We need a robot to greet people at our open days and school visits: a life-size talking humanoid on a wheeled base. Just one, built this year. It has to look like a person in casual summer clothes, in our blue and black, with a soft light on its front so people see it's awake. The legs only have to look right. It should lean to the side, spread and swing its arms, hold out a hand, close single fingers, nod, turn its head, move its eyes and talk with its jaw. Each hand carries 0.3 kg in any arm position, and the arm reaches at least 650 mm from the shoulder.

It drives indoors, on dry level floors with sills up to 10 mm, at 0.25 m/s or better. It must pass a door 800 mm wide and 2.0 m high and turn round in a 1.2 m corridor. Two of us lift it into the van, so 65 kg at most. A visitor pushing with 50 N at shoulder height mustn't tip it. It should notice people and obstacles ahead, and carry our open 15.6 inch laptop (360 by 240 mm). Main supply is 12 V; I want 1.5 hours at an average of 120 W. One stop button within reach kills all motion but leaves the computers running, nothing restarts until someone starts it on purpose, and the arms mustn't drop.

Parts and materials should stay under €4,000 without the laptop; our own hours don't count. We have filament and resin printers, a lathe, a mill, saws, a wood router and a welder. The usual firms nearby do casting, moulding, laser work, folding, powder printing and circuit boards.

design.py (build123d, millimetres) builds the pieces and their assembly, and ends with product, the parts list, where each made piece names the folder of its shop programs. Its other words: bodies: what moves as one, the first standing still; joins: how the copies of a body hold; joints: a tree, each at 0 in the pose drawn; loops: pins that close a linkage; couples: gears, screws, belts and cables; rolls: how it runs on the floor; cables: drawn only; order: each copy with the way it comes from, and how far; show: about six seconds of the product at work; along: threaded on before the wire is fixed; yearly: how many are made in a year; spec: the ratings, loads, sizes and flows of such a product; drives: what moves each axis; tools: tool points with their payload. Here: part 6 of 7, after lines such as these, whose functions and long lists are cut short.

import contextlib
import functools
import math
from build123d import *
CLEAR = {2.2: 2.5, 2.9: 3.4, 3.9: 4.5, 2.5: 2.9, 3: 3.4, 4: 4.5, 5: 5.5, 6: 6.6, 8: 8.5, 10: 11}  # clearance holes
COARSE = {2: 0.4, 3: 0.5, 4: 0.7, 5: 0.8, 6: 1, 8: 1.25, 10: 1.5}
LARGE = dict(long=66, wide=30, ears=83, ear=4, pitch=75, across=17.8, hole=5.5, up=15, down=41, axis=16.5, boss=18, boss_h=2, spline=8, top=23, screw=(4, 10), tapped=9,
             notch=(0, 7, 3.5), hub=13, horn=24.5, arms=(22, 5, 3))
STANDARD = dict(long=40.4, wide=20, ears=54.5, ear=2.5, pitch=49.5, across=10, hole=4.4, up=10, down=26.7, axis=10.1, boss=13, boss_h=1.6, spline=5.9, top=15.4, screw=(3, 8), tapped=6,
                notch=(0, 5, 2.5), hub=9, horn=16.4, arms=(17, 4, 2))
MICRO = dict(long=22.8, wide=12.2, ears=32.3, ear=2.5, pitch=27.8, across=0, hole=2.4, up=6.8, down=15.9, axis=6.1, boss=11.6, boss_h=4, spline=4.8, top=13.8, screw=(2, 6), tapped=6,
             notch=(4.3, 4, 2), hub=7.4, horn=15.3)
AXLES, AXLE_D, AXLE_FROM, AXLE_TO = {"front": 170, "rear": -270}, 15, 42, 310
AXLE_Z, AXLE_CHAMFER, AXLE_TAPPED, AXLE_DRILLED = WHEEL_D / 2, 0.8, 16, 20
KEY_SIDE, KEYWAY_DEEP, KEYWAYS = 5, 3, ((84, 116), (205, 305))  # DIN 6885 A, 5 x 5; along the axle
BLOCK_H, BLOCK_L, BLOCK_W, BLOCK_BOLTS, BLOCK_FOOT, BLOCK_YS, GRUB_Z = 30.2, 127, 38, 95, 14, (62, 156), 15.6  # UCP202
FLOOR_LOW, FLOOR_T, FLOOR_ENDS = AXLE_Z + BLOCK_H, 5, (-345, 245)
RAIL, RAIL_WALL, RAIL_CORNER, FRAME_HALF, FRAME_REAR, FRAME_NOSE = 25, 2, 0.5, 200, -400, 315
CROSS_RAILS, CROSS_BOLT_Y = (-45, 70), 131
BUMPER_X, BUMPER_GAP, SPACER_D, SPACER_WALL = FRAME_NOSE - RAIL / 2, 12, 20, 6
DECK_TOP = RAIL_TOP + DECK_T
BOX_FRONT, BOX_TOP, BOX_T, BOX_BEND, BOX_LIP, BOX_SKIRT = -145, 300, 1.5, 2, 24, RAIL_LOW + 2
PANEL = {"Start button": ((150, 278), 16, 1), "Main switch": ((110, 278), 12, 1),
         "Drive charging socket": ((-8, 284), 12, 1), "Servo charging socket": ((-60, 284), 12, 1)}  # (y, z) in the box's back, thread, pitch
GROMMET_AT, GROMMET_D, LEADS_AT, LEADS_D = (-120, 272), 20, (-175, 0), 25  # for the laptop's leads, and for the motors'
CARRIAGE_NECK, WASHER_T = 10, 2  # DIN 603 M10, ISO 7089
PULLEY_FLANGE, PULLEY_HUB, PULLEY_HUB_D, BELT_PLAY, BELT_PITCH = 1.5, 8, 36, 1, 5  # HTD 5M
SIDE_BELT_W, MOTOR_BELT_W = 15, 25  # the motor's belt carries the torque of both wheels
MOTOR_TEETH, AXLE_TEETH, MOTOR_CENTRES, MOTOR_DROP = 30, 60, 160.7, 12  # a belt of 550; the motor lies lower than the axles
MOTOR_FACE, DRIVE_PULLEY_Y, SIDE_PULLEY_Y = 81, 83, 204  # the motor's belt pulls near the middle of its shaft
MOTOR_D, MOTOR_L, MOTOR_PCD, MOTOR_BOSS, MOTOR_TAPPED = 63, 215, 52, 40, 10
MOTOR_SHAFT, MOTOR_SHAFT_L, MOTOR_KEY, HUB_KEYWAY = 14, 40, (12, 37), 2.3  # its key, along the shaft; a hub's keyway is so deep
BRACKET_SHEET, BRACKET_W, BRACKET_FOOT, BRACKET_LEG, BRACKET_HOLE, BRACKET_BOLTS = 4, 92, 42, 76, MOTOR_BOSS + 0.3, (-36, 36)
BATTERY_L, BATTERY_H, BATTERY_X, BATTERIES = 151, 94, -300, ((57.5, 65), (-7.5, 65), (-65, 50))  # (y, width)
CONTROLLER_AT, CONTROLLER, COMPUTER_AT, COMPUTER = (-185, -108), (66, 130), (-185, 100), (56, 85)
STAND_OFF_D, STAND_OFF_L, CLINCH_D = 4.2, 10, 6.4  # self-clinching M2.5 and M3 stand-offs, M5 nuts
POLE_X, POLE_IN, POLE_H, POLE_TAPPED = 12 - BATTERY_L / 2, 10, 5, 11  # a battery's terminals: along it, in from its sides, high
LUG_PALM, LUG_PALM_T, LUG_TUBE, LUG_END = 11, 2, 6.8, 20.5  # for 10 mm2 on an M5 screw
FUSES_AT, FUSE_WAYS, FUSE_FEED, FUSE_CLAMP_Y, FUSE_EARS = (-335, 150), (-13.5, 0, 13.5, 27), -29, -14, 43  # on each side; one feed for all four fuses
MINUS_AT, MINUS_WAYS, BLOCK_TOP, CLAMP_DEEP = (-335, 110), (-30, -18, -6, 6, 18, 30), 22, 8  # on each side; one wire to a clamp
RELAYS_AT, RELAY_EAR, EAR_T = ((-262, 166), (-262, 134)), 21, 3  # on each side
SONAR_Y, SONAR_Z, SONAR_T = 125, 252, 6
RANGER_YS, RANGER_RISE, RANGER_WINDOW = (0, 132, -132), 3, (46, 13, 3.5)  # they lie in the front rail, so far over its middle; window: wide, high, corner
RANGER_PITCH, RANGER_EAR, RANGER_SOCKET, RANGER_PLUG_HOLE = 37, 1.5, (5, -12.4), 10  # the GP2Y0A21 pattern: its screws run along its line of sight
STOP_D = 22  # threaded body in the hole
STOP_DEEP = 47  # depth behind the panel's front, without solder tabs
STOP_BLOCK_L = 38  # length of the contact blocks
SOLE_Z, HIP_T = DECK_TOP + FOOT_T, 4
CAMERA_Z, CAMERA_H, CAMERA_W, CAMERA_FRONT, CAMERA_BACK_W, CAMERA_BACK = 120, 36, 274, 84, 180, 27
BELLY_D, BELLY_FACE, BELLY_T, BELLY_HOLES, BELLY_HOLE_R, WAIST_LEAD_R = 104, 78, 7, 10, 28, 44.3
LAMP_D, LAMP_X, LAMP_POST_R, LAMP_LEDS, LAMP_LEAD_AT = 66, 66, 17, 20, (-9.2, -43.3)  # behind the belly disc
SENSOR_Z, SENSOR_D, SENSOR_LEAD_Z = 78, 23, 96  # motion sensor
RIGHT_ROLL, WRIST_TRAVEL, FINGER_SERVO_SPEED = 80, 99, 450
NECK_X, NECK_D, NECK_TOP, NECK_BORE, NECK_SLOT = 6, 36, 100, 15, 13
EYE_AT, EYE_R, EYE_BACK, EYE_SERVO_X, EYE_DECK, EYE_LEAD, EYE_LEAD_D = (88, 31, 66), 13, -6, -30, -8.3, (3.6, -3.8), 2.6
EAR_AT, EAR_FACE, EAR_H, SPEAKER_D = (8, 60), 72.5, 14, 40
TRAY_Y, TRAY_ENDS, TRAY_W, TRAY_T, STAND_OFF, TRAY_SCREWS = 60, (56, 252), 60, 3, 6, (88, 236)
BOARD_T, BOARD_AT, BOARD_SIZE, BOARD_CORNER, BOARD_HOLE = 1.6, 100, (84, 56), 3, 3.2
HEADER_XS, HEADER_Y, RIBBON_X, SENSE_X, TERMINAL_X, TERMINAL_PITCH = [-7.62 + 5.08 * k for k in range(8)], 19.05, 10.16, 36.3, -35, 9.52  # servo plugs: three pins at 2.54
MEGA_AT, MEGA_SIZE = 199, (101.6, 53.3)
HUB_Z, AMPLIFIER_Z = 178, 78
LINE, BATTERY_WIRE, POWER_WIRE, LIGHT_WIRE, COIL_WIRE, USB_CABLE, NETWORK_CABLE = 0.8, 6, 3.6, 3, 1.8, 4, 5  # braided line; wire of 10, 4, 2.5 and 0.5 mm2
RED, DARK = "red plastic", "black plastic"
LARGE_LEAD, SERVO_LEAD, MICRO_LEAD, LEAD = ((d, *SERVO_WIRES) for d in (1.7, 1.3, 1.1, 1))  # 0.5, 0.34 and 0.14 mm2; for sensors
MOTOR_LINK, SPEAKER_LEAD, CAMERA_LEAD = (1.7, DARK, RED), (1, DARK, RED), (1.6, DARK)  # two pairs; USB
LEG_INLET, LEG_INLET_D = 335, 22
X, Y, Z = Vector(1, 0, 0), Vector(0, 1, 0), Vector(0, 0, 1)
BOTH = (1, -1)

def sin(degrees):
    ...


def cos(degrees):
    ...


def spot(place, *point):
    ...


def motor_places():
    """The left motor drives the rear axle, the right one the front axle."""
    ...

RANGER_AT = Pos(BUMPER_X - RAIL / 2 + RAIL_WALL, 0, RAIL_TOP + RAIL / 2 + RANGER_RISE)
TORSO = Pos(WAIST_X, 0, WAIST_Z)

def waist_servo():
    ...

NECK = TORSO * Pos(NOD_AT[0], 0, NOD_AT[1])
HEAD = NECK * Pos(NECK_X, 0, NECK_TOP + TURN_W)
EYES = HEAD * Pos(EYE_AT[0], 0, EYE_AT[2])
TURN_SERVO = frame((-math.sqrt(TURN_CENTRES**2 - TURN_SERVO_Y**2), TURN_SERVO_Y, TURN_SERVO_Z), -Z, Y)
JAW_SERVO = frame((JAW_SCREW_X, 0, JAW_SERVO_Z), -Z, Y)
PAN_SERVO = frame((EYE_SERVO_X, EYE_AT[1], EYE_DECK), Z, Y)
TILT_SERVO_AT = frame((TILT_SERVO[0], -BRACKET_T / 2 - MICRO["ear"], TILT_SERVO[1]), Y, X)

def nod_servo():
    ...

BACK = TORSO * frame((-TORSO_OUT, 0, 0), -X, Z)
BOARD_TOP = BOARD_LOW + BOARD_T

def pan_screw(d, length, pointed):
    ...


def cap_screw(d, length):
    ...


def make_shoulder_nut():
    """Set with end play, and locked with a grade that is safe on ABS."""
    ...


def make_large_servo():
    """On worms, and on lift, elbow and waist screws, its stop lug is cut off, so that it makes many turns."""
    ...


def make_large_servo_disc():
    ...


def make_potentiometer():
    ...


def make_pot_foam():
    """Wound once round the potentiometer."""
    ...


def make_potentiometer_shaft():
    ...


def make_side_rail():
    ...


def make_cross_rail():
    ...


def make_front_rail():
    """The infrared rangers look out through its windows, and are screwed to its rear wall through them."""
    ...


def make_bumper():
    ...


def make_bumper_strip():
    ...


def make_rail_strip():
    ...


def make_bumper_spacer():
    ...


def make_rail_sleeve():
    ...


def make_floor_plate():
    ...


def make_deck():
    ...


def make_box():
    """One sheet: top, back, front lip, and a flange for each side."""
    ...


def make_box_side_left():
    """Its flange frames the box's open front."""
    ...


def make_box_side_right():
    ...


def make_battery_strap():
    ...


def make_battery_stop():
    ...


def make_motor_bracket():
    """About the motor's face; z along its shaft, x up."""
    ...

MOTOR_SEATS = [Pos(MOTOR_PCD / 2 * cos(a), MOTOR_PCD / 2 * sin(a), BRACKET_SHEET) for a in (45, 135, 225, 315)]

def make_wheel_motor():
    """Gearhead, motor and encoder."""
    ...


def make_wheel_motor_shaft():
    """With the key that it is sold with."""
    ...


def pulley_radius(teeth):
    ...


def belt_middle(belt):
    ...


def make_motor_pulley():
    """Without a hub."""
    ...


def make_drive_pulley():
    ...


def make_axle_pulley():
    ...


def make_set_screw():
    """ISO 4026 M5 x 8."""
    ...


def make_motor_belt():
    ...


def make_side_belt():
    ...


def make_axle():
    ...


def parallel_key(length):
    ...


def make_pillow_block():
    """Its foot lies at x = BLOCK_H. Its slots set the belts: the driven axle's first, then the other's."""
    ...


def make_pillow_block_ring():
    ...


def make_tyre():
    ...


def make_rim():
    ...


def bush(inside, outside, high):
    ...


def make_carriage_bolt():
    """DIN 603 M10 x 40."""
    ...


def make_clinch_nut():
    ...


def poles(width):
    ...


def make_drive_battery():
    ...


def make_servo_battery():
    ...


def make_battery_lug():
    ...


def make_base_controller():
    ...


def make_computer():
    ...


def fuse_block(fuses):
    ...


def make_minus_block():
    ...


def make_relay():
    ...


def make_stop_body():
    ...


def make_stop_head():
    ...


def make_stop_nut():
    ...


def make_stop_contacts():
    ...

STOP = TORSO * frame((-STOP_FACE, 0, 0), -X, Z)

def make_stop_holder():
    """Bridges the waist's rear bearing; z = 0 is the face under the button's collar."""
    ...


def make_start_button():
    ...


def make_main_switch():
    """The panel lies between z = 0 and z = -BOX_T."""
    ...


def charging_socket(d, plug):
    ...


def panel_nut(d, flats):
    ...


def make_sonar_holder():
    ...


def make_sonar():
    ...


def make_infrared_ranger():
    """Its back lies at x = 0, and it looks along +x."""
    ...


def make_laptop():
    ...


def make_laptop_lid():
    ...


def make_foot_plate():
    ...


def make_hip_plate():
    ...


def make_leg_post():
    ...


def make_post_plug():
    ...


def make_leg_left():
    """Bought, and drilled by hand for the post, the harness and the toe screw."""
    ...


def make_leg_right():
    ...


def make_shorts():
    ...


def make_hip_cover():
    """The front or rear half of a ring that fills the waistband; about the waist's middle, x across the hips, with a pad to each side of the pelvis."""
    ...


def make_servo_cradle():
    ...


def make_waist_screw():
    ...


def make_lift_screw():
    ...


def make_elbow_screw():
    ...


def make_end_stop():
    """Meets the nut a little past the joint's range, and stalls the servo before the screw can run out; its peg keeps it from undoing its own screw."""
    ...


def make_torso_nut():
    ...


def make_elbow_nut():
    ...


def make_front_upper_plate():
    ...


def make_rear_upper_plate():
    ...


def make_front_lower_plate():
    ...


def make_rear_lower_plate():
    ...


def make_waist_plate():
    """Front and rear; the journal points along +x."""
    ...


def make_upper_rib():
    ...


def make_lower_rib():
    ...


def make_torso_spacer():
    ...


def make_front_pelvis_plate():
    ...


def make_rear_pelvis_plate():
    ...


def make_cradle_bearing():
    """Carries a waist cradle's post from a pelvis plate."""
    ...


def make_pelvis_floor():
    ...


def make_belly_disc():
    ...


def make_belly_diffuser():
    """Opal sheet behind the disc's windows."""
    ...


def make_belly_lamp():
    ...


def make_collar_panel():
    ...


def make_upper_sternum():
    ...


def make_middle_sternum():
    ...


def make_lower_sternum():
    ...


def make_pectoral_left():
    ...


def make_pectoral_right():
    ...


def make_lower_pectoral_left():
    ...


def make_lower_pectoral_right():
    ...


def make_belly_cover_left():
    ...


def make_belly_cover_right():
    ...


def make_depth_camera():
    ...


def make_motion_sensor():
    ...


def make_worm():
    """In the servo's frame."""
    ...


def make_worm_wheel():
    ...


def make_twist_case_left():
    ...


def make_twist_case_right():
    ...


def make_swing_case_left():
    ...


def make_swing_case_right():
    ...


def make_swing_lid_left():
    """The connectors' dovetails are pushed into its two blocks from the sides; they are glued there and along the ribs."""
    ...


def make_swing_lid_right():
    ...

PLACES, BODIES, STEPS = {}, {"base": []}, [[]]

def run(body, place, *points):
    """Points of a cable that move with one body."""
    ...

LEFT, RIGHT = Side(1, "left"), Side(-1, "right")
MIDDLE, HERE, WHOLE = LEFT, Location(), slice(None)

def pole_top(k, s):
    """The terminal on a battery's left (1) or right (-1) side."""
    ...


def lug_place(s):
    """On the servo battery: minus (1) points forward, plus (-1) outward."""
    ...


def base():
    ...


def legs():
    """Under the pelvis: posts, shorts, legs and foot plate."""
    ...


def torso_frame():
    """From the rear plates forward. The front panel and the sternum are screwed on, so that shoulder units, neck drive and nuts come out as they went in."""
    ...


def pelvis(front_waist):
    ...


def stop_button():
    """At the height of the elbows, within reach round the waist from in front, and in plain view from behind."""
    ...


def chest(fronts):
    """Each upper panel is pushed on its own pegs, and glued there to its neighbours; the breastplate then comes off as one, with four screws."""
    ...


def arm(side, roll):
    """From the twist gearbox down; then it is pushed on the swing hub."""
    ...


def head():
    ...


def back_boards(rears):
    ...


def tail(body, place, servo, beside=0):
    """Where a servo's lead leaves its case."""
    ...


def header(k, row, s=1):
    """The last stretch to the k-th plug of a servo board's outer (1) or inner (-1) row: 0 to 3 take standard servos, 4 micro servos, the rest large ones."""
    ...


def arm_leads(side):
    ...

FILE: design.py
def head_leads():
    hub = lambda x, s: run("torso", BACK, (HUB_Z + x + 6, s * 5, 36), (HUB_Z + x, s * 2, 24), (HUB_Z + x, s * 2, 14))
    for side, s in ((LEFT, 1), (RIGHT, -1)):
        trunk = (run("head", HEAD, (0, 3.5, 34), (0, 3, 12)) + run("neck", NECK, (NECK_X, 3, 88), (NECK_X - 1, 3, 58), (-4, 3, 45), (-24, 4, 44))
                 + run("torso", TORSO, (-78, 10, 345), (-84, 14, 285), (-86, 22, 215)))
        leads = [(MICRO_LEAD, tail("eye frame", EYES * PAN_SERVO, MICRO) + run("eye frame", HEAD, (53, 46, 47)) + run("head", HEAD, (46, 43, 52), (34, 36, 55), (16, 32, 54), (6, 12, 49)), WHOLE, header(4, -1)),
                 (CAMERA_LEAD, run("* eye", EYES * Pos(0, EYE_AT[1], 0), (6, *EYE_LEAD), (-8, *EYE_LEAD)) + run("eye frame", HEAD, (70, 45, 61)) + run("head", HEAD, (46, 46, 62), (16, 34, 60), (5, 14, 54)), WHOLE, hub(14 + 7 * s, 1)),
                 (SPEAKER_LEAD, run("head", HEAD, (EAR_AT[0], EAR_FACE - 8, EAR_AT[1]), (6, 52, 60), (1, 18, 53)), WHOLE, run("torso", BACK, (125, 12, 40), (AMPLIFIER_Z + 12, 6, 24), (AMPLIFIER_Z + 10, 6, 13)))]
        if side is LEFT:
            leads.insert(2, (LARGE_LEAD, tail("head", HEAD * TURN_SERVO, LARGE) + run("head", HEAD, (-29, 44, 56), (-16, 37, 57), (-6, 11, 48)), WHOLE, header(6, -1, -1)))
            leads.append((SERVO_LEAD, tail("head", HEAD * JAW_SERVO, STANDARD) + run("head", HEAD, (27, 18, 72), (14, 13, 66), (4, 6, 50)), WHOLE, header(2, -1)))
        else:
            lead = tail("head", EYES * TILT_SERVO_AT, MICRO) + run("head", HEAD, (92, -23, 100), (86, -30, 100), (75, -28, 100), (50, -18, 96), (14, -8, 82), (3, -5, 52))
            leads.append((MICRO_LEAD, [(body, side.turned(point)) for body, point in lead], WHOLE, header(4, 1)))
        side.harness(2.9, trunk, leads, 2)
        x, y = MEGA_AT + 57, TRAY_Y - s * 11.4
        side.cable(3, "black plastic", run("torso", BACK, (x, y, 16), (x + 14, y, 17), (x + 26, y - 16, 26), (x + 6, 24, 32), (HUB_Z + 20, 22, 36)) + hub(-14 + 7 * s, 1))
        side.cable(1.3, "grey plastic", run("torso", BACK, (MEGA_AT - 44.5, TRAY_Y, BOARD_TOP + 8.5), (MEGA_AT - 48, TRAY_Y, 28), (BOARD_AT + RIBBON_X + 6, TRAY_Y, 28), (BOARD_AT + RIBBON_X, TRAY_Y, BOARD_TOP)))
        y = TRAY_Y - s * 24.1  # the ribbon from the shunts to the analogue inputs
        side.cable(1.3, "grey plastic", run("torso", BACK, (MEGA_AT - 30, y, BOARD_TOP + 8.5), (MEGA_AT - 33, y, 29), (152, TRAY_Y - s * 14, 34), (BOARD_AT + SENSE_X + 2, TRAY_Y - s * 4, 25), (BOARD_AT + SENSE_X, TRAY_Y - s * 3, BOARD_TOP)))
    MIDDLE.lead(LARGE_LEAD, tail("nod holder", nod_servo(), LARGE) + run("nod holder", TORSO, (24, 0, 222), (15, 0, 206)) + run("torso", TORSO, (-18, -4, 170), (-28, -6, 134), (-44, -7, 127), (-70, -22, 122)) + header(5, -1, -1))
    MIDDLE.lead(LEAD, run("torso", TORSO, (44, 0, SENSOR_Z + 12), (43.5, 0, 93), (38, 0, SENSOR_LEAD_Z), (10, 3, 99), (-30, 7, 111), (-48, 9, 114), (-72, 24, 150))
                 + run("torso", BACK, (MEGA_AT - 22, TRAY_Y - 24.1, 27), (MEGA_AT - 20, TRAY_Y - 24.1, BOARD_TOP + 8.5)))
    MIDDLE.cable(3, "black plastic", run("torso", BACK, (HUB_Z - 32, 10, 8), (HUB_Z - 42, 12, 10), (115, 19, 12), (AMPLIFIER_Z + 26, 10, 5), (AMPLIFIER_Z + 16, 8, 3)))


def waist_leads():
    start = tail("* waist holder", waist_servo(), LARGE, 3)
    trunk = (run("* waist holder", TORSO, (-13, 98, -122), (-23, 93, -121)) + run("base", TORSO, (-28, 50, -119), (-29, 10, -92), (-44, 4, -81), (-57, 14, -64), (-62, 31, -38), (-80, 34, -14))
             + run("torso", TORSO, (-86, 34, 55)))
    LEFT.harness(3.7, trunk, [(LARGE_LEAD, start, WHOLE, header(5, -1)), (MOTOR_LINK, start, WHOLE, header(6, -1))], 2)  # a second supply pair, for the second motor
    link_ = tail("left waist holder", waist_servo(), LARGE, -3) + run("left waist holder", TORSO, (12, 95, -123), (26, 84, -124)) + run("base", TORSO, (28, 40, -126))
    MIDDLE.lead(MOTOR_LINK, link_ + [(body.replace("left", "right"), RIGHT.turned(point)) for body, point in link_[::-1]])  # master to slave
    MIDDLE.lead(LEAD, run("base", TORSO, (61.3, 0, -2), (63.2, 0, -8), (63, 0, -22), (62.6, 0, -37), (56, 0, -WAIST_LEAD_R), (34, 0, -WAIST_LEAD_R - 0.3), (27, 22, -80), (28, 58, -117), (26, 86, -119))
                 + run("left waist holder", TORSO, (10, 97, -120)) + tail("left waist holder", waist_servo(), LARGE)[::-1])
    y, z = LAMP_LEAD_AT
    MIDDLE.lead(LEAD, run("base", TORSO, (LAMP_X, y, -24), (62.6, y, -30), (62, y, -38), (56, y, z), (34, y, z - 0.3), (8, -8, -58), (-28, -6, -77), (-44, -6, -80), (-57, -14, -64), (-62, -31, -38), (-80, -34, -14))
                + run("torso", TORSO, (-86, -34, 55), (-84, -30, 140)) + run("torso", BACK, (MEGA_AT - 22, 24.1 - TRAY_Y, 29), (MEGA_AT - 20, 24.1 - TRAY_Y, BOARD_TOP + 8.5)))  # the belly lamp's


def on_base(*points):
    return run("base", HERE, *points)


def pole(k, s, *rise):
    """A drive battery's blade, and a point (dx, dy, dz) from it."""
    return [tuple(pole_top(k, s)), tuple(pole_top(k, s) + Vector(rise))]


def lug(s):
    """Out of a lug on the servo battery."""
    return [tuple(spot(lug_place(s), LUG_END + out, 0, LUG_TUBE / 2 + 0.2)) for out in (0, 6)]


def clamp(x, y, up):
    """Down into a block's screw clamp."""
    return [(x, y, DECK_TOP + BLOCK_TOP + dz) for dz in (up, 4, -CLAMP_DEEP)]


def fuse(s, k, up):
    """The k-th way of the fuse block on the left (1) or right (-1) side."""
    return clamp(FUSES_AT[0] + FUSE_WAYS[k], s * FUSES_AT[1] + FUSE_CLAMP_Y, up)


def feed(s, up):
    return clamp(FUSES_AT[0] + FUSE_FEED, s * FUSES_AT[1], up)


def minus(s, k, up):
    return clamp(MINUS_AT[0] + MINUS_WAYS[k], s * MINUS_AT[1], up)


def relay(s, k, pin, up):
    """Down to a relay's tab: its contact lies between those at 180 and 0, its coil between those at 90 and 270."""
    return [(RELAYS_AT[k][0] + 8.4 * cos(pin), s * (RELAYS_AT[k][1] + 8.4 * sin(pin)), DECK_TOP + 36 + dz) for dz in (up, 0)]


def behind(piece, deep, dy):
    return [(FRAME_REAR + deep + out, PANEL[piece][0][0] + dy * (1 + out / 12), PANEL[piece][0][1]) for out in (12, 0)]


def controller(y):
    return [(CONTROLLER_AT[0] - 27, CONTROLLER_AT[1] + y, DECK_TOP + 20.6 + up) for up in (22, 0)]


def controller_input(k):
    return [(CONTROLLER_AT[0] + 26, CONTROLLER_AT[1] - 36 + 6 * k, DECK_TOP + 18.6 + up) for up in (12, 0)]


def supply_wiring():
    """12 V on the left: two batteries, the wheels' relay and the holding relay. 6 V on the right: a fuse and a relay for each servo board.
    A pole, a clamp or a relay's load tab takes one wire; the thin wires of the coils go two to a receptacle."""
    wire = lambda d, finish, *points: MIDDLE.cable(d, finish, on_base(*points))
    wire(POWER_WIRE, RED, *pole(0, 1, 2, 12, 3), (-352, 126, 254), *fuse(1, 0, 44))  # each battery has its own fuse
    wire(POWER_WIRE, RED, *pole(1, 1, 9, 8, 7), (-338, 70, 272), (-335, 122, 262), *fuse(1, 1, 48))
    wire(POWER_WIRE, DARK, *pole(0, -1, -7, 10, 4), (-377, 78, 268), (-371, 104, 256), *minus(1, 0, 46))
    wire(POWER_WIRE, DARK, *pole(1, -1, 8, 9, 6), (-348, 20, 274), (-346, 72, 271), (-344, 102, 259), *minus(1, 2, 48))
    wire(POWER_WIRE, RED, *feed(1, 22)[::-1], (-345, 160, 226), (-290, 166, 232), *relay(1, 0, 180, 16))
    wire(POWER_WIRE, RED, *relay(1, 0, 0, 18)[::-1], (-240, 130, 250), (-215, 70, 272), (-212, -60, 270), *controller(6))
    wire(POWER_WIRE, DARK, *minus(1, 5, 54)[::-1], (-301, 92, 268), (-286, 20, 274), (-262, -62, 276), (-230, -108, 250), *controller(-6))
    wire(BATTERY_WIRE, RED, *lug(-1), (-364, -138, 251), *feed(-1, 34))
    wire(BATTERY_WIRE, DARK, *lug(1), (-313, -62, 266), (-305, -96, 261), *minus(-1, 5, 48))
    wire(POWER_WIRE, RED, *fuse(-1, 3, 22)[::-1], (-290, -165, 224), *relay(-1, 0, 180, 8))
    wire(POWER_WIRE, RED, *fuse(-1, 2, 26)[::-1], (-298, -149, 238), *relay(-1, 1, 180, 16))
    for piece, s, k in (("Drive charging socket", 1, 2), ("Servo charging socket", -1, 1)):  # each has a 3 A fuse of its own
        y = PANEL[piece][0][0]
        wire(COIL_WIRE, RED, *fuse(s, k, 70)[::-1], (-326, s * 118, 287), (-330, s * 90, 292), (-352, y + s * 10, 287), *behind(piece, 18, s * 1.5))
        wire(COIL_WIRE, DARK, *minus(s, 1, 70)[::-1], (-354, s * 96, 279), (-357, y + s * 10, 281), *behind(piece, 18, -s * 1.5))
    for points in ((*fuse(1, 3, 54)[::-1], (-322, 116, 272), *behind("Main switch", 26, -2.2)),
                   (*behind("Main switch", 26, 2.2)[::-1], (-300, 104, 284), (-228, 40, 280), (-218, -70, 276), *controller(0)),  # logic and camera, ahead of the relays
                   (*relay(1, 1, 180, 26)[::-1], (-300, 142, 264), *behind("Start button", 26, -3)),  # the holding relay's contact bridges the start button
                   (*behind("Start button", 26, 3)[::-1], (-290, 156, 272), *relay(1, 1, 0, 34)),
                   (*relay(1, 1, 0, 6)[::-1], (-257.8, 138.2, 209), *relay(1, 1, 90, 6)),
                   (*relay(1, 0, 90, 34)[::-1], (-254, 124, 280), (-246, 0, 288), (-254, -124, 280), *relay(-1, 0, 90, 34))):
        wire(COIL_WIRE, RED, *points)
    for s in BOTH:  # the four coils lie in parallel
        wire(COIL_WIRE, RED, *relay(s, 0, 90, 12)[::-1], (-262, s * 158, 221), *relay(s, 1, 90, 12))
        wire(COIL_WIRE, DARK, *relay(s, 0, 270, 8)[::-1], (-259, s * 142, 226), *relay(s, 1, 270, 8))
    wire(COIL_WIRE, DARK, *relay(1, 1, 270, 24)[::-1], (-290, 120, 240), *minus(1, 4, 36))
    wire(COIL_WIRE, DARK, *relay(-1, 1, 270, 44)[::-1], (-274, -96, 280), (-300, 0, 284), (-324, 90, 270), *minus(1, 3, 56))


def base_wiring():
    laptop_port = lambda y: [(FRAME_REAR + 2, y, BOX_TOP + 9), (FRAME_REAR - 16, y, BOX_TOP + 7), (FRAME_REAR - 26, y, 288), (FRAME_REAR - 12, GROMMET_AT[0] + (y - GROMMET_AT[0]) / 3, GROMMET_AT[1]),
                             (FRAME_REAR + 14, GROMMET_AT[0] + (y - GROMMET_AT[0]) / 3, GROMMET_AT[1])]
    for side, s in ((LEFT, 1), (RIGHT, -1)):  # up inside each leg: one board's 6 V pair, a USB cable, a supply cable and one of the stop button's wires
        flip = lambda points: [(body, side.turned(point)) for body, point in points]
        trunk = (on_base((-190, 40, 255), (-125, 50, 258), (-66, 55, 318), (-26, 55, LEG_INLET - 1), (-8, 55, 362), (-12, 60, 480), (-8, 66, 640), (-16, 66, 850), (-28, 60, 1015), (-34, 44, 1100), (-42, 44, 1150))
                 + run("torso", TORSO, (-70, 54, 8)))
        terminal = lambda pin: run("torso", BACK, *[(x, TRAY_Y + s * pin * TERMINAL_PITCH / 2, z) for x, z in ((36, 17), (50, 16), (BOARD_AT + TERMINAL_X, BOARD_TOP + 4))])
        stop = run("base", STOP, *[(dx, STOP_BLOCK_L / 2 + out, 8 - STOP_DEEP) for dx, out in ((-4, 16), (0, 4), (0, -4))])
        if side is LEFT:
            more = [(on_base(*laptop_port(-128), (-330, -122, 284), (-240, -20, 274)), run("torso", BACK, (60, 24, 28), (110, -2, 24), (HUB_Z - 44, -4, 10), (HUB_Z - 32, -4, 8))),
                    (on_base(*controller(-32)[::-1], (-206, -128, 238), (-204, -30, 252)), run("torso", BACK, (60, 20, 33), (110, -9, 28), (HUB_Z - 45, -12, 11), (HUB_Z - 32, -12, 8)))]  # and the hub's 5 V
            signal = on_base(*behind("Main switch", 26, 2.2)[::-1], (-300, 108, 280), (-226, 70, 266))
        else:  # the depth camera's USB cable and its supply
            camera = lambda dy: run("torso", TORSO, (-76, 22 + dy, 62), (-70, 6 + dy, 104), (-48, 2 + dy, 119), (CAMERA_BACK, 4 + dy, CAMERA_Z))
            more = [(flip(on_base(*laptop_port(-112), (-330, -110, 278), (-240, -62, 270))), camera(0)), (flip(on_base(*controller(-22)[::-1], (-217, -126, 234), (-215, -80, 250))), camera(4))]
            signal = flip(on_base(*relay(1, 1, 180, 18)[::-1], (-252, 120, 246), (-212, 84, 248), (-208, -14, 250)))
        plus = on_base(*relay(-1, s > 0, 0, 20)[::-1], (-232, -126 + 6 * s, 256), (-214, -76, 262 + 3 * s), *[(-212, 10, 263)] * (s > 0))
        back = on_base(*minus(-1, 3 + (s < 0), 58)[::-1], (-320 - 6 * s, -92, 276), (-290 - 8 * s, -48 + 8 * s, 274 - 4 * s), (-228, -8 + 32 * s, 264))
        side.harness(POWER_WIRE + 0.2, trunk, [((POWER_WIRE, RED), flip(plus), WHOLE, terminal(1)), ((POWER_WIRE, DARK), flip(back), WHOLE, terminal(-1)),
                                               *[((POWER_WIRE, DARK), start, WHOLE, end) for start, end in more], ((COIL_WIRE, RED), signal, slice(-1), stop)], 2)
        x, z = motor_places()[s][1], AXLE_Z - MOTOR_DROP
        rear = lambda dx, dz: on_base((x + dx, MOTOR_FACE - MOTOR_L, z + dz), (x + dx - 3, MOTOR_FACE - MOTOR_L - 16, z + dz))
        trunk = on_base((x - 32, -162, 82), (x - 50, -128, 80), *([(-52, -70, 88), (-62, -38, 104), (-86, -27, 121), (-110, -26, 124.8), (-134, -29, 119), (-149, -38, 102), (-163, -34, 93)] if s < 0 else [(-164, -62, 84)]), (-172, -18, 100), (-175, -4.5, 128), (-175, -4, 172))
        side.harness(LIGHT_WIRE + 0.3, trunk, [*[((LIGHT_WIRE, finish), rear(dx, -14), WHOLE, flip(on_base((-196, -46 + dx / 4, 212 + 4 * s), *controller(23 + 6 * s + dx / 5)))) for finish, dx in ((RED, -10), (DARK, 10))],
                                               ((LIGHT_WIRE, "grey plastic"), rear(0, 12), WHOLE, flip(on_base((-168, -50, 212 + 2 * s), *controller_input(5 + (s > 0)))))], 2)  # the motor's pair, and its encoder
    computer = lambda x, y, z: [(COMPUTER_AT[0] + x, COMPUTER_AT[1] + y, DECK_TOP + z + up) for up in (0, 20)]
    MIDDLE.cable(3, DARK, on_base(*computer(-24, -12, 17.6), (-204, 50, 220), (-202, -90, 228), *controller(-14)))  # 5 V, two cores
    MIDDLE.cable(USB_CABLE, DARK, on_base(*computer(8, 30, 24.6), (-166, 60, 222), (-162, -40, 220), *[(CONTROLLER_AT[0] + 24, CONTROLLER_AT[1] + 42, DECK_TOP + 20.6 + up) for up in (20, 0)]))
    MIDDLE.cable(NETWORK_CABLE, "grey plastic", on_base(*computer(-10, 30, 22.6), (-205, 150, 250), (-260, 182, 262), (-360, 180, 256), (-386, 150, 246), (-386, 90, 240), (-386, -80, 238), (-374, -112, 250), (-388, -120, 268),
                                                        (-412, -120, 267.6), (-434, -140, 288), (-418, -150, 307), (FRAME_REAR + 2, -150, BOX_TOP + 9)))
    trunk = on_base((218, -140, 154), (130, -155, 158), (88, -162, 169), (20, -162, 168), (-70, -162, 168), (-100, -160, 172), (-135, -152, 198))
    x, _, z = spot(RANGER_AT, RANGER_SOCKET[0], 0, RANGER_SOCKET[1])
    starts = [on_base((x, y, z), (x, y, z - 6), (x - 10, y, 150), *([(262, y - 4, 150)] if y < 0 else [(270, y - 10, 150), (248, y - 50, 148), (238, -115, 146)])) for y in sorted(RANGER_YS)]
    starts += [on_base((BUMPER_X - RAIL / 2 - SONAR_T - 3, y, SONAR_Z - 6), (264, y, 238), (258, y - 4, 180), *([(246, 70, 151), (242, -112, 149)] if y > 0 else [])) for y in (SONAR_Y, -SONAR_Y)]
    MIDDLE.harness(2.2, trunk, [(LEAD, start, WHOLE, on_base(*controller_input(k))) for k, start in enumerate(starts)])


def ties():
    """The straps over the insteps, and the bow of the drawstring."""
    for side in (LEFT, RIGHT):
        side.cable(5, "white plastic", run("base", HERE, *[(x, y, SOLE_Z + z) for x, y, z in ((48, 20, 0), (52, 18.5, 32), (64, 27.5, 67), (70, 58, 81), (64, 88, 67), (52, 97, 32), (48, 97, 0))]))
        side.cable(5, "white fabric", run("base", HERE, (112, 10, 1114), (118, -4, 1104), (119, -34, 1109), (119, -54, 1090), (122, -34, 1072), (124, -2, 1092), (124, 20, 1076), (121, 32, 1035)))


TYRES = base()
with MIDDLE.aside("body", Z, 100):
    FRONT_PLATES, REAR_PLATES, FRONT_WAIST_PLATE = torso_frame()
    pelvis(FRONT_WAIST_PLATE)
    legs()
    stop_button()
for hand_side in (LEFT, RIGHT):
    hand_side.bolts(6, 50, HERE, [Pos(x, CROSS_BOLT_Y, SOLE_Z) for x in CROSS_RAILS], SOLE_Z - FLOOR_LOW, "base", [(0, 0, 55), (0, 250, 0)])
arm(LEFT, 0)
arm(RIGHT, RIGHT_ROLL)
head()
chest(FRONT_PLATES)
back_boards(REAR_PLATES)
arm_leads(LEFT)
arm_leads(RIGHT)
head_leads()
waist_leads()
supply_wiring()
base_wiring()
ties()


BLACK, BLUE, WHITE = "#18181b plastic", "#2f78c8 plastic", "white plastic"
LARGE_SERVO = "hobby servo large 150 g, 66 x 30, 6 V, 2.4 N m, 0.14 s per 60 deg"
POTENTIOMETER = "servo potentiometer 5k, 13 mm"


def printed(folder, finish=BLACK, **more):
    return {"folder": folder, "material": "ABS", "finish": finish, **more}


def nylon(folder):
    """The worms, their wheels and the large screws, which shear in ABS, are sintered in nylon and dyed"""
    return {"folder": folder, "material": "PA12", "finish": BLACK}


def bought(name, material, finish, grams, **more):
    return {"bought": name, "material": material, "finish": finish, "grams": grams, **more}


def tapped(d, start, end):
    return {"male": False, "d": d, "pitch": COARSE[d], "from": list(start), "to": list(end)}


def horn_thread(servo):
    return [tapped(servo["screw"][0], (0, 0, servo["top"]), (0, 0, servo["top"] - servo["tapped"]))]


WHEEL_MOTOR = "geared DC wheel motor 63 mm with encoder, planetary 50:1, 12 V, 60 rpm, 9 N m (30 at peak), 8 A, keyed shaft, 800 N across its shaft"
FUSE_BLOCK = "fuse distribution block 80 A, one 10 mm2 feed, four ways of 30 A, screw clamps, with blade fuses of "
PILLOW_BLOCK = "ball bearing pillow block, 15 mm bore, UCP202 pattern, with grub screws"
WHEEL_UNIT = "wheel 200 x 106, smooth tyre, keyed hub 15 mm"
LAPTOP_UNIT = "laptop 15.6 in, with its own cells, USB and Ethernet"
STOP_BUTTON, MAIN_SWITCH = "emergency stop button 22 mm, 40 mm head, twist release, 1 NC", "main toggle switch, 12 mm, 10 A"
START_BUTTON = "start button, momentary, flush, 16 mm, 1 NO, 3 A"
DRIVE_SOCKET, SERVO_SOCKET = "panel socket for a 5.5 mm charging plug, M12, 5 A", "panel socket for a two-pole screw-lock charging plug, M12, 5 A"  # neither takes the other's charger
ALUMINIUM, SHEET, STEEL, AXLE_STEEL, WOOD, OPAL = "aluminium 6063-T6", "aluminium 5052-H32", "mild steel S235", "steel C45", "mahogany", "acrylic"


def made(folder, material, finish, **more):
    return {"folder": folder, "material": material, "finish": finish, **more}


def pulley_unit(teeth, belt, hole, grams, start, end):
    """start, end: of the thread for its set screw."""
    return bought(f"toothed pulley 5M, {teeth} teeth, for a {belt} mm belt, keyed bore {hole}", "aluminium 6061-T6", "aluminium", grams, threads=[tapped(5, start, end)])


def panel_thread(piece, male):
    _, d, pitch = PANEL[piece]
    return [{"male": male, "d": d, "pitch": pitch, "from": [0, 0, 0 if male else -BOX_T], "to": [0, 0, -14 if male else -BOX_T - 4]}]


FINGER_SERVO = "hobby servo standard 66 g, digital, metal gears, 6 V, 1.37 N m, 0.13 s per 60 deg"
WRIST_SERVO_UNIT = "wrist servo, hobby servo 55 g class, metal gears, 0.98 N m and 0.2 s per 60 deg at 7.2 V"
FILAMENT = "nylon filament 3 mm, cut to "


MICRO_SERVO = "eye servo, hobby servo 9 g class, 4.8 to 6 V, 0.15 N m, 0.12 s per 60 deg"


PIECES = {
    "Shoulder nut with thread lock": {"bought": "ISO4032 M8"},
    "Large servo": bought(LARGE_SERVO, "PA6-GF30", "black plastic", 144),
    "Large servo disc": bought(LARGE_SERVO, "PA6", "black plastic", 8),
    "Potentiometer": bought(POTENTIOMETER, "PA6", "black plastic", 2),
    "Potentiometer shaft": bought(POTENTIOMETER, "brass", "brass", 1),
    "Foam tape": bought("double-sided foam tape 2 x 3, cut to 58", "foam", "black rubber", 0.05),
    "Floor plate": made("floor_plate", SHEET, "black paint"),
    "Deck": made("deck", SHEET, "aluminium"),
    "Side rail": made("side_rail", ALUMINIUM, "aluminium"),
    "Cross rail": made("cross_rail", ALUMINIUM, "aluminium"),
    "Front rail": made("front_rail", ALUMINIUM, "aluminium"),
    "Bumper": made("bumper", ALUMINIUM, "aluminium"),
    "Bumper strip": made("bumper_strip", WOOD, "mahogany"),
    "Rail strip": made("rail_strip", WOOD, "mahogany"),
    "Bumper spacer": made("bumper_spacer", ALUMINIUM, "aluminium"),
    "Rail sleeve": made("rail_sleeve", ALUMINIUM, "aluminium"),
    "Battery stop": printed("battery_stop"),
    "Box": made("box", SHEET, "aluminium"),
    "Box side left": made("box_side_left", SHEET, "aluminium"),
    "Box side right": made("box_side_right", SHEET, "aluminium"),
    "Battery strap": made("battery_strap", SHEET, "aluminium"),
    "Motor bracket": made("motor_bracket", STEEL, "black paint"),
    "Axle": made("axle", AXLE_STEEL, "bright steel"),
    "Foot plate": made("foot_plate", STEEL, "#c8c8c8 paint"),
    "Hip plate": made("hip_plate", STEEL, "black paint"),
    "Leg post": made("leg_post", STEEL, "black paint"),
    "Post plug": made("post_plug", STEEL, "black paint"),
    "Sonar holder": printed("sonar_holder"),
    "Hip cover": printed("hip_cover"),
    "Wheel motor": bought(WHEEL_MOTOR, "steel", "steel", 2650, threads=[tapped(5, spot(s, 0, 0, -BRACKET_SHEET), spot(s, 0, 0, -BRACKET_SHEET - MOTOR_TAPPED)) for s in MOTOR_SEATS]),
    "Wheel motor shaft": bought(WHEEL_MOTOR, "steel", "bright steel", 62),
    "Motor pulley": pulley_unit(MOTOR_TEETH, MOTOR_BELT_W, MOTOR_SHAFT, 120, (3 - pulley_radius(MOTOR_TEETH), 0, belt_middle(MOTOR_BELT_W)), (-MOTOR_SHAFT / 2, 0, belt_middle(MOTOR_BELT_W))),
    "Drive pulley": pulley_unit(AXLE_TEETH, MOTOR_BELT_W, AXLE_D, 560, (-PULLEY_HUB_D / 2, 0, PULLEY_HUB / 2), (-AXLE_D / 2, 0, PULLEY_HUB / 2)),
    "Axle pulley": pulley_unit(AXLE_TEETH, SIDE_BELT_W, AXLE_D, 380, (-PULLEY_HUB_D / 2, 0, PULLEY_HUB / 2), (-AXLE_D / 2, 0, PULLEY_HUB / 2)),
    "Set screw with thread lock": {"bought": "ISO4026 M5x8"},
    "Carriage bolt M10x40": bought("carriage bolt M10 x 40, DIN 603, class 4.6, zinc plated", "zinc steel", "zinc steel", 31, threads=[{**tapped(10, (0, 0, -40), (0, 0, -14)), "male": True}]),
    "Washer M10": {"bought": "ISO7089 M10"},
    "Post bolt with thread lock": {"bought": "ISO4762 M10x25"},
    "Strap screw with thread lock": {"bought": "ISO4762 M5x8"},
    "Clinch nut": {"bought": "CLINCH M5"},
    "Stand-off M3": {"bought": "STANDOFF M3x10"},
    "Stand-off M2.5": {"bought": "STANDOFF M2.5x10"},
    "Pan screw M2.5x6": {"bought": "ISO7045 M2.5x6"},
    "Motor belt": bought("toothed belt HTD 5M, 25 wide, 550 long", "rubber", "black rubber", 48, flexible=True),
    "Side belt": bought("toothed belt HTD 5M, 15 wide, 1180 long", "rubber", "black rubber", 60, flexible=True),
    "Short key": bought("DIN 6885 A key 5 x 5 x 32", "steel C45", "bright steel", 6),
    "Long key": bought("DIN 6885 A key 5 x 5 x 100", "steel C45", "bright steel", 19),
    "Pillow block": bought(PILLOW_BLOCK, "cast iron", "dark grey paint", 590),
    "Pillow block ring": bought(PILLOW_BLOCK, "bearing steel 100Cr6", "bright steel", 90, threads=[tapped(5, (-14.1, 0, GRUB_Z), (-AXLE_D / 2, 0, GRUB_Z))]),
    "Tyre": bought(WHEEL_UNIT, "rubber", "black rubber", 750),
    "Rim": bought(WHEEL_UNIT, "aluminium A356", "grey paint", 430),
    "Wheel bolt with thread lock": {"bought": "ISO4762 M6x16"},
    "Axle washer": bought("mudguard washer M6 x 24 x 2", "steel", "zinc steel", 6),
    "Drive battery": bought("sealed lead battery 12 V 7 Ah", "ABS", "black plastic", 2200),
    "Servo battery": bought("sealed lead battery 6 V 12 Ah, M5 screw terminals", "ABS", "black plastic", 1900,
                            threads=[tapped(5, (x, y, BATTERY_H + POLE_H), (x, y, BATTERY_H + POLE_H - POLE_TAPPED)) for x, y in poles(BATTERIES[2][1])]),
    "Battery lug": bought("ring terminal, tinned copper, 10 mm2, M5", "copper", "tin", 3.6),
    "Base controller": bought("robot base controller board 12 V, two motor bridges of 20 A with current limit, separate logic supply, 5 V 5 A outlet, USB", "FR4", "green plastic", 130),
    "Computer": bought("single-board computer 5 V 1.5 A, USB and Ethernet", "FR4", "green plastic", 50),
    "Drive fuse block": bought(FUSE_BLOCK + "15, 15, 3 and 5 A", "PA6", "black plastic", 90),
    "Servo fuse block": bought(FUSE_BLOCK + "3, 25 and 25 A", "PA6", "black plastic", 88),
    "Minus block": bought("distribution block 80 A, brass bar with six screw clamps for 0.5 to 10 mm2", "PA6", "blue plastic", 60),
    "Relay": bought("automotive relay 12 V, 40 A, with coil diode and mounting tab", "PA6", "black plastic", 35),
    "Stop button": bought(STOP_BUTTON, "PA6", "black plastic", 14, threads=[{"male": True, "d": STOP_D, "pitch": 1.5, "from": [0, 0, -13], "to": [0, 0, -0.5]}]),
    "Stop button head": bought(STOP_BUTTON, "PA6", "red plastic", 14),
    "Stop button nut": bought(STOP_BUTTON, "PA6", "grey plastic", 4, threads=[{"male": False, "d": STOP_D, "pitch": 1.5, "from": [0, 0, -8], "to": [0, 0, -2]}]),
    "Stop button contacts": bought(STOP_BUTTON, "PA6", "grey plastic", 17),
    "Stop holder": printed("stop_holder"),
    "Start button": bought(START_BUTTON, "brass", "nickel", 20, threads=panel_thread("Start button", True)),
    "Start button nut": bought(START_BUTTON, "brass", "nickel", 4, threads=panel_thread("Start button", False)),
    "Main switch": bought(MAIN_SWITCH, "brass", "nickel", 25, threads=panel_thread("Main switch", True)),
    "Main switch nut": bought(MAIN_SWITCH, "brass", "nickel", 3, threads=panel_thread("Main switch", False)),
    "Drive charging socket": bought(DRIVE_SOCKET, "PA6", "black plastic", 2.6, threads=panel_thread("Drive charging socket", True)),
    "Drive charging socket nut": bought(DRIVE_SOCKET, "brass", "nickel", 2, threads=panel_thread("Drive charging socket", False)),
    "Servo charging socket": bought(SERVO_SOCKET, "PA6", "black plastic", 2.4, threads=panel_thread("Servo charging socket", True)),
    "Servo charging socket nut": bought(SERVO_SOCKET, "brass", "nickel", 2, threads=panel_thread("Servo charging socket", False)),
    "Sonar": bought("ultrasonic ranger 5 V, 3 cm to 4 m", "FR4", "aluminium", 9),
    "Infrared ranger": bought("infrared ranger 5 V, 10 to 80 cm", "ABS", "black plastic", 4),
    "Laptop": bought(LAPTOP_UNIT, "ABS", "#4a4850 plastic", 1800),
    "Laptop lid": bought(LAPTOP_UNIT, "ABS", "#101418 plastic", 600),
    "Leg left": bought("mannequin leg, hollow shell", "ABS", "#3a1226 plastic", 1100),
    "Leg right": bought("mannequin leg, hollow shell", "ABS", "#3a1226 plastic", 1100),
    "Shorts": bought("board shorts with drawstring", "fabric", "#3db4dc fabric", 190),
    "Servo cradle": printed("servo_cradle"),
    "Waist screw": nylon("waist_screw"),
    "Lift screw": nylon("lift_screw"),
    "Elbow screw": nylon("elbow_screw"),
    "End stop": nylon("end_stop"),
    "Torso nut": printed("torso_nut"),
    "Elbow nut": printed("elbow_nut"),
    "Front upper plate": printed("front_upper_plate"),
    "Rear upper plate": printed("rear_upper_plate"),
    "Front lower plate": printed("front_lower_plate"),
    "Rear lower plate": printed("rear_lower_plate"),
    "Waist plate": printed("waist_plate"),
    "Upper rib": printed("upper_rib"),
    "Lower rib": printed("lower_rib"),
    "Torso spacer": printed("torso_spacer"),
    "Front pelvis plate": printed("front_pelvis_plate"),
    "Rear pelvis plate": printed("rear_pelvis_plate"),
    "Cradle bearing": printed("cradle_bearing"),
    "Pelvis floor": printed("pelvis_floor"),
    "Belly disc": printed("belly_disc", BLUE),
    "Belly diffuser": made("belly_diffuser", OPAL, "white translucent plastic"),
    "Belly lamp": bought("round LED lamp board 66 mm, 5 V 0.3 A, a ring of addressable LEDs and one in the middle", "FR4", "white plastic", 11),
    "Collar panel": printed("collar_panel", BLUE),
    "Upper sternum": printed("upper_sternum", BLUE),
    "Middle sternum": printed("middle_sternum", BLUE),
    "Lower sternum": printed("lower_sternum", BLUE),
    "Pectoral left": printed("pectoral_left"),
    "Pectoral right": printed("pectoral_right"),
    "Lower pectoral left": printed("lower_pectoral_left"),
    "Lower pectoral right": printed("lower_pectoral_right"),
    "Belly cover left": printed("belly_cover_left"),

    "Belly cover right": printed("belly_cover_right"),
    "Depth camera": bought("depth camera bar, 12 V 1 A, USB, without its foot", "ABS", "black plastic", 430),
    "Motion sensor": bought("PIR motion sensor module 5 V, 32 x 24", "ABS", "dark grey plastic", 6),
    "Worm": nylon("worm"),
    "Worm wheel": nylon("worm_wheel"),
    "Swing case left": printed("swing_case_left"),
    "Swing case right": printed("swing_case_right"),
    "Swing lid left": printed("swing_lid_left"),
    "Swing lid right": printed("swing_lid_right"),
    "Twist case left": printed("twist_case_left"),
    "Twist case right": printed("twist_case_right"),
    "Twist lid left": printed("twist_lid_left"),
    "Twist lid right": printed("twist_lid_right"),
    "Connector": printed("connector"),
    "Lift pot holder left": printed("lift_pot_holder_left"),
    "Lift pot holder right": printed("lift_pot_holder_right"),
    "Lift pot cap": printed("lift_pot_cap"),
    "Shoulder left": printed("shoulder_left"),
    "Shoulder right": printed("shoulder_right", BLUE),
    "Arm hub": printed("arm_hub"),
    "Outer arm plate": printed("outer_arm_plate"),
    "Inner arm plate left": printed("inner_arm_plate_left"),
    "Inner arm plate right": printed("inner_arm_plate_right"),
    "Arm brace": printed("arm_brace"),
    "Elbow holder": printed("elbow_holder"),
    "Pot pinion": printed("pot_pinion"),
    "Front arm cover left": printed("front_arm_cover_left"),
    "Front arm cover right": printed("front_arm_cover_right"),
    "Rear arm cover left": printed("rear_arm_cover_left"),
    "Rear arm cover right": printed("rear_arm_cover_right"),
    "Biceps cover": printed("biceps_cover", BLUE),
    "Finger servo": bought(FINGER_SERVO, "PA6-GF30", "black plastic", 64),
    "Finger servo output": bought(FINGER_SERVO, "brass", "brass", 2, threads=horn_thread(STANDARD)),
    "Wrist servo": bought(WRIST_SERVO_UNIT, "PA6-GF30", "black plastic", 53),
    "Wrist servo output": bought(WRIST_SERVO_UNIT, "brass", "brass", 2, threads=horn_thread(STANDARD)),
    "Round horn": bought("round horn 20 mm for the standard servo, 25 teeth", "PA6-GF30", "black plastic", 1),
    "Cross horn": bought("cross horn for the standard servo, 25 teeth", "PA6-GF30", "black plastic", 0.4),
    "Upper forearm shell": printed("upper_forearm_shell"),
    "Lower forearm shell": printed("lower_forearm_shell"),
    "Upper forearm cover": printed("upper_forearm_cover"),
    "Lower forearm cover": printed("lower_forearm_cover"),
    "Forearm cap": printed("forearm_cap"),
    "Elbow gear": printed("elbow_gear"),
    "Servo bed": printed("servo_bed"),
    "Line pulley": printed("line_pulley"),
    "Wrist sleeve": printed("wrist_sleeve"),
    "Wrist collar": printed("wrist_collar"),
    "Wrist pinion": printed("wrist_pinion"),
    "Wrist gear": printed("wrist_gear"),
    "Thrust washer": bought("PTFE washer 20 x 28 x 1", "PTFE", "white plastic", 0.7),
    "Palm left": printed("palm_left"),
    "Palm right": printed("palm_right"),
    "Ring link left": printed("ring_link_left"),
    "Ring link right": printed("ring_link_right"),
    "Little link left": printed("little_link_left"),
    "Little link right": printed("little_link_right"),
    "Thumb link left": printed("thumb_link_left"),
    "Thumb link right": printed("thumb_link_right"),
    "Hand cover left": printed("hand_cover_left"),
    "Hand cover right": printed("hand_cover_right"),
    "Finger base": printed("finger_base"),
    "Finger middle": printed("finger_middle"),
    "Finger tip": printed("finger_tip"),
    "Little finger base": printed("little_finger_base"),
    "Little finger middle": printed("little_finger_middle"),
    "Little finger tip": printed("little_finger_tip"),
    "Thumb base": printed("thumb_base"),
    "Thumb tip": printed("thumb_tip"),
    "Finger pin": bought(FILAMENT + "17", "PA6", "yellow plastic", 0.14),
    "Little pin": bought(FILAMENT + "15.5", "PA6", "yellow plastic", 0.12),
    "Thumb pin": bought(FILAMENT + "19", "PA6", "yellow plastic", 0.15),
    "Palm pin": bought(FILAMENT + "50", "PA6", "yellow plastic", 0.4),
    "Thumb link pin": bought(FILAMENT + "34", "PA6", "yellow plastic", 0.27),
    "Large servo spline": bought(LARGE_SERVO, "PA6", "white plastic", 1.5, threads=horn_thread(LARGE)),
    "Large cross horn": bought("cross horn for the large servo", "PA6-GF30", "black plastic", 1.2),
    "Micro servo": bought(MICRO_SERVO, "PA6", "blue plastic", 8.3),
    "Micro servo output": bought(MICRO_SERVO, "PA6", "white plastic", 0.7, threads=horn_thread(MICRO)),
    "Arm horn": bought("single-arm horn for the 9 g class", "PA6", "white plastic", 0.2),
    "Neck screw": printed("neck_screw", WHITE),
    "Neck nut": printed("neck_nut", BLUE),
    "Neck": printed("neck", BLUE),
    "Neck gear": printed("neck_gear"),
    "Neck ring": printed("neck_ring"),
    "Head pinion": printed("head_pinion"),
    "Head frame": printed("head_frame"),
    "Jaw support": printed("jaw_support"),
    "Jaw screw": printed("jaw_screw"),
    "Jaw nut": printed("jaw_nut"),
    "Jaw hinge": printed("jaw_hinge"),
    "Jaw": printed("jaw"),
    "Upper mouth": printed("upper_mouth", BLUE),
    "Eye mask": printed("eye_mask", BLUE),
    "Rear skull left": printed("rear_skull_left", BLUE),
    "Rear skull right": printed("rear_skull_right", BLUE),
    "Top skull left": printed("top_skull_left", BLUE),
    "Top skull right": printed("top_skull_right", BLUE),
    "Ear": printed("ear", BLUE),
    "Speaker": bought("loudspeaker 40 mm, 4 ohm, 6 W", "steel", "black paint", 32),
    "Wig": bought("spiky costume wig, synthetic fibre", "fabric", "#132a55 fabric", 130),
    "Eyeball left": printed("eyeball_left", WHITE),
    "Eyeball right": printed("eyeball_right", WHITE),
    "Eye camera": bought("USB camera module 5 V, 12 mm lens barrel, whose lead has a four-pin 1 mm plug at the module", "ABS", "black plastic", 2),
    "Eye frame": printed("eye_frame"),
    "Nose bracket": printed("nose_bracket"),
    "Pan link": printed("pan_link"),
    "Tilt link": printed("tilt_link"),
    "Board tray": printed("board_tray"),
    "Servo board": made("servo_board", "FR4", "green plastic"),
    "Microcontroller": bought("microcontroller board, Mega 2560 pattern, 5 V by USB", "FR4", "#17648c plastic", 37),
    "USB hub": bought("powered USB hub, five ports, 5 V 2 A", "ABS", "black plastic", 30),
    "Amplifier": bought("USB audio amplifier module 5 V, 2 x 3 W", "FR4", "green plastic", 8),
    "Lead post": printed("lead_post"),
    "Box grommet": bought("rubber grommet for a 20 mm hole, 1.5 mm panel", "rubber", "black rubber", 2, flexible=True),
    "Deck grommet": bought("rubber push-in grommet for a 25 mm hole, 2 mm panel", "rubber", "black rubber", 3, flexible=True),
    "Floor grommet": bought("rubber push-in grommet for a 25 mm hole, 5 mm panel", "rubber", "black rubber", 4, flexible=True),
    "Lock nut M10": {"bought": "ISO7040 M10"},
    "Pan screw M4x10": {"bought": "ISO7045 M4x10"},
    "Pan screw M5x10": {"bought": "ISO7045 M5x10"},
    "Pan screw M5x12": {"bought": "ISO7045 M5x12"},
    "Lock nut M6": {"bought": "ISO7040 M6"},
    "Tapping screw 2.9x9.5": {"bought": "TAPPING 2.9x9.5"},
    "Pan screw M3x6": {"bought": "ISO7045 M3x6"},
    "Pan screw M3x8": {"bought": "ISO7045 M3x8"},
    "Tapping screw 3.9x9.5": {"bought": "TAPPING 3.9x9.5"},
    "Bolt M6x40": {"bought": "ISO4762 M6x40"},
    "Bolt M6x100": {"bought": "ISO4762 M6x100"},
    "Tapping screw 2.9x13": {"bought": "TAPPING 2.9x13"},
    "Tapping screw 2.9x6.5": {"bought": "TAPPING 2.9x6.5"},
    "Tapping screw 2.2x6.5": {"bought": "TAPPING 2.2x6.5"},
    "Tapping screw 2.2x9.5": {"bought": "TAPPING 2.2x9.5"},
    "Tapping screw 3.9x16": {"bought": "TAPPING 3.9x16"},
    "Tapping screw 2.9x16": {"bought": "TAPPING 2.9x16"},
    "Tapping screw 2.9x19": {"bought": "TAPPING 2.9x19"},
    "Tapping screw 2.9x22": {"bought": "TAPPING 2.9x22"},
    "Bolt M8x90": {"bought": "ISO4762 M8x90"},
    "Tapping screw 3.9x19": {"bought": "TAPPING 3.9x19"},
    "Bolt M6x20": {"bought": "ISO4762 M6x20"},
    "Bolt M6x50": {"bought": "ISO4762 M6x50"},
    "Tapping screw 2.9x32": {"bought": "TAPPING 2.9x32"},
    "Bolt M8x70": {"bought": "ISO4762 M8x70"},
    "Lock nut M8": {"bought": "ISO7040 M8"},
    "Bolt M8x35": {"bought": "ISO4762 M8x35"},
    "Bolt M8x65": {"bought": "ISO4762 M8x65"},
    "Bolt M5x30": {"bought": "ISO4762 M5x30"},
    "Lock nut M5": {"bought": "ISO7040 M5"},
    "Pan screw M2x6": {"bought": "ISO7045 M2x6"},
    "Tapping screw 2.9x25": {"bought": "TAPPING 2.9x25"},
    "Tapping screw 2.9x38": {"bought": "TAPPING 2.9x38"},
}


def copies(name, piece):
    return [place * piece for place in PLACES[name]]


if __name__ == "__main__":
    assembly = Compound(children=[
        *copies("Shoulder nut with thread lock", make_shoulder_nut()),  # Shoulder nut with thread lock
        *copies("Large servo", make_large_servo()),  # Large servo
        *copies("Large servo disc", make_large_servo_disc()),  # Large servo disc
        *copies("Potentiometer", make_potentiometer()),  # Potentiometer
        *copies("Potentiometer shaft", make_potentiometer_shaft()),  # Potentiometer shaft
        *copies("Foam tape", make_pot_foam()),  # Foam tape
        *copies("Floor plate", make_floor_plate()),  # Floor plate
        *copies("Deck", make_deck()),  # Deck
        *copies("Side rail", make_side_rail()),  # Side rail
        *copies("Cross rail", make_cross_rail()),  # Cross rail
        *copies("Front rail", make_front_rail()),  # Front rail
        *copies("Bumper", make_bumper()),  # Bumper
        *copies("Bumper strip", make_bumper_strip()),  # Bumper strip
        *copies("Rail strip", make_rail_strip()),  # Rail strip
        *copies("Bumper spacer", make_bumper_spacer()),  # Bumper spacer
        *copies("Rail sleeve", make_rail_sleeve()),  # Rail sleeve
        *copies("Battery stop", make_battery_stop()),  # Battery stop
        *copies("Box", make_box()),  # Box
        *copies("Box side left", make_box_side_left()),  # Box side left
        *copies("Box side right", make_box_side_right()),  # Box side right
        *copies("Battery strap", make_battery_strap()),  # Battery strap
        *copies("Motor bracket", make_motor_bracket()),  # Motor bracket
        *copies("Axle", make_axle()),  # Axle
        *copies("Foot plate", make_foot_plate()),  # Foot plate
        *copies("Hip plate", make_hip_plate()),  # Hip plate
        *copies("Leg post", make_leg_post()),  # Leg post
        *copies("Post plug", make_post_plug()),  # Post plug
        *copies("Sonar holder", make_sonar_holder()),  # Sonar holder
        *copies("Hip cover", make_hip_cover()),  # Hip cover
        *copies("Wheel motor", make_wheel_motor()),  # Wheel motor
        *copies("Wheel motor shaft", make_wheel_motor_shaft()),  # Wheel motor shaft
        *copies("Motor pulley", make_motor_pulley()),  # Motor pulley
        *copies("Drive pulley", make_drive_pulley()),  # Drive pulley
        *copies("Axle pulley", make_axle_pulley()),  # Axle pulley
        *copies("Set screw with thread lock", make_set_screw()),  # Set screw with thread lock
        *copies("Carriage bolt M10x40", make_carriage_bolt()),  # Carriage bolt M10x40
        *copies("Washer M10", bush(10.5, 20, WASHER_T)),  # Washer M10
        *copies("Post bolt with thread lock", cap_screw(10, 25)),  # Post bolt with thread lock
        *copies("Strap screw with thread lock", cap_screw(5, 8)),  # Strap screw with thread lock
        *copies("Clinch nut", make_clinch_nut()),  # Clinch nut
        *copies("Stand-off M3", bush(3, STAND_OFF_D, STAND_OFF_L)),  # Stand-off M3
        *copies("Stand-off M2.5", bush(2.5, STAND_OFF_D, STAND_OFF_L)),  # Stand-off M2.5
        *copies("Pan screw M2.5x6", pan_screw(2.5, 6, False)),  # Pan screw M2.5x6
        *copies("Motor belt", make_motor_belt()),  # Motor belt
        *copies("Side belt", make_side_belt()),  # Side belt
        *copies("Short key", parallel_key(KEYWAYS[0][1] - KEYWAYS[0][0])),  # Short key
        *copies("Long key", parallel_key(KEYWAYS[1][1] - KEYWAYS[1][0])),  # Long key
        *copies("Pillow block", make_pillow_block()),  # Pillow block
        *copies("Pillow block ring", make_pillow_block_ring()),  # Pillow block ring
        *copies("Tyre", make_tyre()),  # Tyre
        *copies("Rim", make_rim()),  # Rim
        *copies("Wheel bolt with thread lock", cap_screw(6, 16)),  # Wheel bolt with thread lock
        *copies("Axle washer", bush(CLEAR[6], 24, WASHER_T)),  # Axle washer
        *copies("Drive battery", make_drive_battery()),  # Drive battery
        *copies("Servo battery", make_servo_battery()),  # Servo battery
        *copies("Battery lug", make_battery_lug()),  # Battery lug
        *copies("Base controller", make_base_controller()),  # Base controller
        *copies("Computer", make_computer()),  # Computer
        *copies("Drive fuse block", fuse_block(4)),  # Drive fuse block
        *copies("Servo fuse block", fuse_block(3)),  # Servo fuse block
        *copies("Minus block", make_minus_block()),  # Minus block
        *copies("Relay", make_relay()),  # Relay
        *copies("Stop button", make_stop_body()),  # Stop button
        *copies("Stop button head", make_stop_head()),  # Stop button head
        *copies("Stop button nut", make_stop_nut()),  # Stop button nut
        *copies("Stop button contacts", make_stop_contacts()),  # Stop button contacts
        *copies("Stop holder", make_stop_holder()),  # Stop holder
        *copies("Start button", make_start_button()),  # Start button
        *copies("Start button nut", panel_nut(16, 19)),  # Start button nut
        *copies("Main switch", make_main_switch()),  # Main switch
        *copies("Main switch nut", panel_nut(12, 15)),  # Main switch nut
        *copies("Drive charging socket", charging_socket(12, 5.5)),  # Drive charging socket
        *copies("Drive charging socket nut", panel_nut(12, 14)),  # Drive charging socket nut
        *copies("Servo charging socket", charging_socket(12, 8)),  # Servo charging socket
        *copies("Servo charging socket nut", panel_nut(12, 14)),  # Servo charging socket nut
        *copies("Sonar", make_sonar()),  # Sonar
        *copies("Infrared ranger", make_infrared_ranger()),  # Infrared ranger
        *copies("Laptop", make_laptop()),  # Laptop
        *copies("Laptop lid", make_laptop_lid()),  # Laptop lid
        *copies("Leg left", make_leg_left()),  # Leg left
        *copies("Leg right", make_leg_right()),  # Leg right
        *copies("Shorts", make_shorts()),  # Shorts
        *copies("Servo cradle", make_servo_cradle()),  # Servo cradle
        *copies("Waist screw", make_waist_screw()),  # Waist screw
        *copies("Lift screw", make_lift_screw()),  # Lift screw
        *copies("Elbow screw", make_elbow_screw()),  # Elbow screw
        *copies("End stop", make_end_stop()),  # End stop
        *copies("Torso nut", make_torso_nut()),  # Torso nut
        *copies("Elbow nut", make_elbow_nut()),  # Elbow nut
        *copies("Front upper plate", make_front_upper_plate()),  # Front upper plate
        *copies("Rear upper plate", make_rear_upper_plate()),  # Rear upper plate
        *copies("Front lower plate", make_front_lower_plate()),  # Front lower plate
        *copies("Rear lower plate", make_rear_lower_plate()),  # Rear lower plate
        *copies("Waist plate", make_waist_plate()),  # Waist plate
        *copies("Upper rib", make_upper_rib()),  # Upper rib
        *copies("Lower rib", make_lower_rib()),  # Lower rib
        *copies("Torso spacer", make_torso_spacer()),  # Torso spacer
        *copies("Front pelvis plate", make_front_pelvis_plate()),  # Front pelvis plate
        *copies("Rear pelvis plate", make_rear_pelvis_plate()),  # Rear pelvis plate
        *copies("Cradle bearing", make_cradle_bearing()),  # Cradle bearing
        *copies("Pelvis floor", make_pelvis_floor()),  # Pelvis floor
        *copies("Belly disc", make_belly_disc()),  # Belly disc
        *copies("Belly diffuser", make_belly_diffuser()),  # Belly diffuser
        *copies("Belly lamp", make_belly_lamp()),  # Belly lamp
        *copies("Collar panel", make_collar_panel()),  # Collar panel
        *copies("Upper sternum", make_upper_sternum()),  # Upper sternum
        *copies("Middle sternum", make_middle_sternum()),  # Middle sternum
        *copies("Lower sternum", make_lower_sternum()),  # Lower sternum
        *copies("Pectoral left", make_pectoral_left()),  # Pectoral left
        *copies("Pectoral right", make_pectoral_right()),  # Pectoral right
        *copies("Lower pectoral left", make_lower_pectoral_left()),  # Lower pectoral left
        *copies("Lower pectoral right", make_lower_pectoral_right()),  # Lower pectoral right
        *copies("Belly cover left", make_belly_cover_left()),  # Belly cover left
        *copies("Belly cover right", make_belly_cover_right()),  # Belly cover right
        *copies("Depth camera", make_depth_camera()),  # Depth camera
        *copies("Motion sensor", make_motion_sensor()),  # Motion sensor
        *copies("Worm", make_worm()),  # Worm
        *copies("Worm wheel", make_worm_wheel()),  # Worm wheel
        *copies("Swing case left", make_swing_case_left()),  # Swing case left
        *copies("Swing case right", make_swing_case_right()),  # Swing case right
        *copies("Swing lid left", make_swing_lid_left()),  # Swing lid left
        *copies("Swing lid right", make_swing_lid_right()),  # Swing lid right
        *copies("Twist case left", make_twist_case_left()),  # Twist case left
        *copies("Twist case right", make_twist_case_right()),  # Twist case right
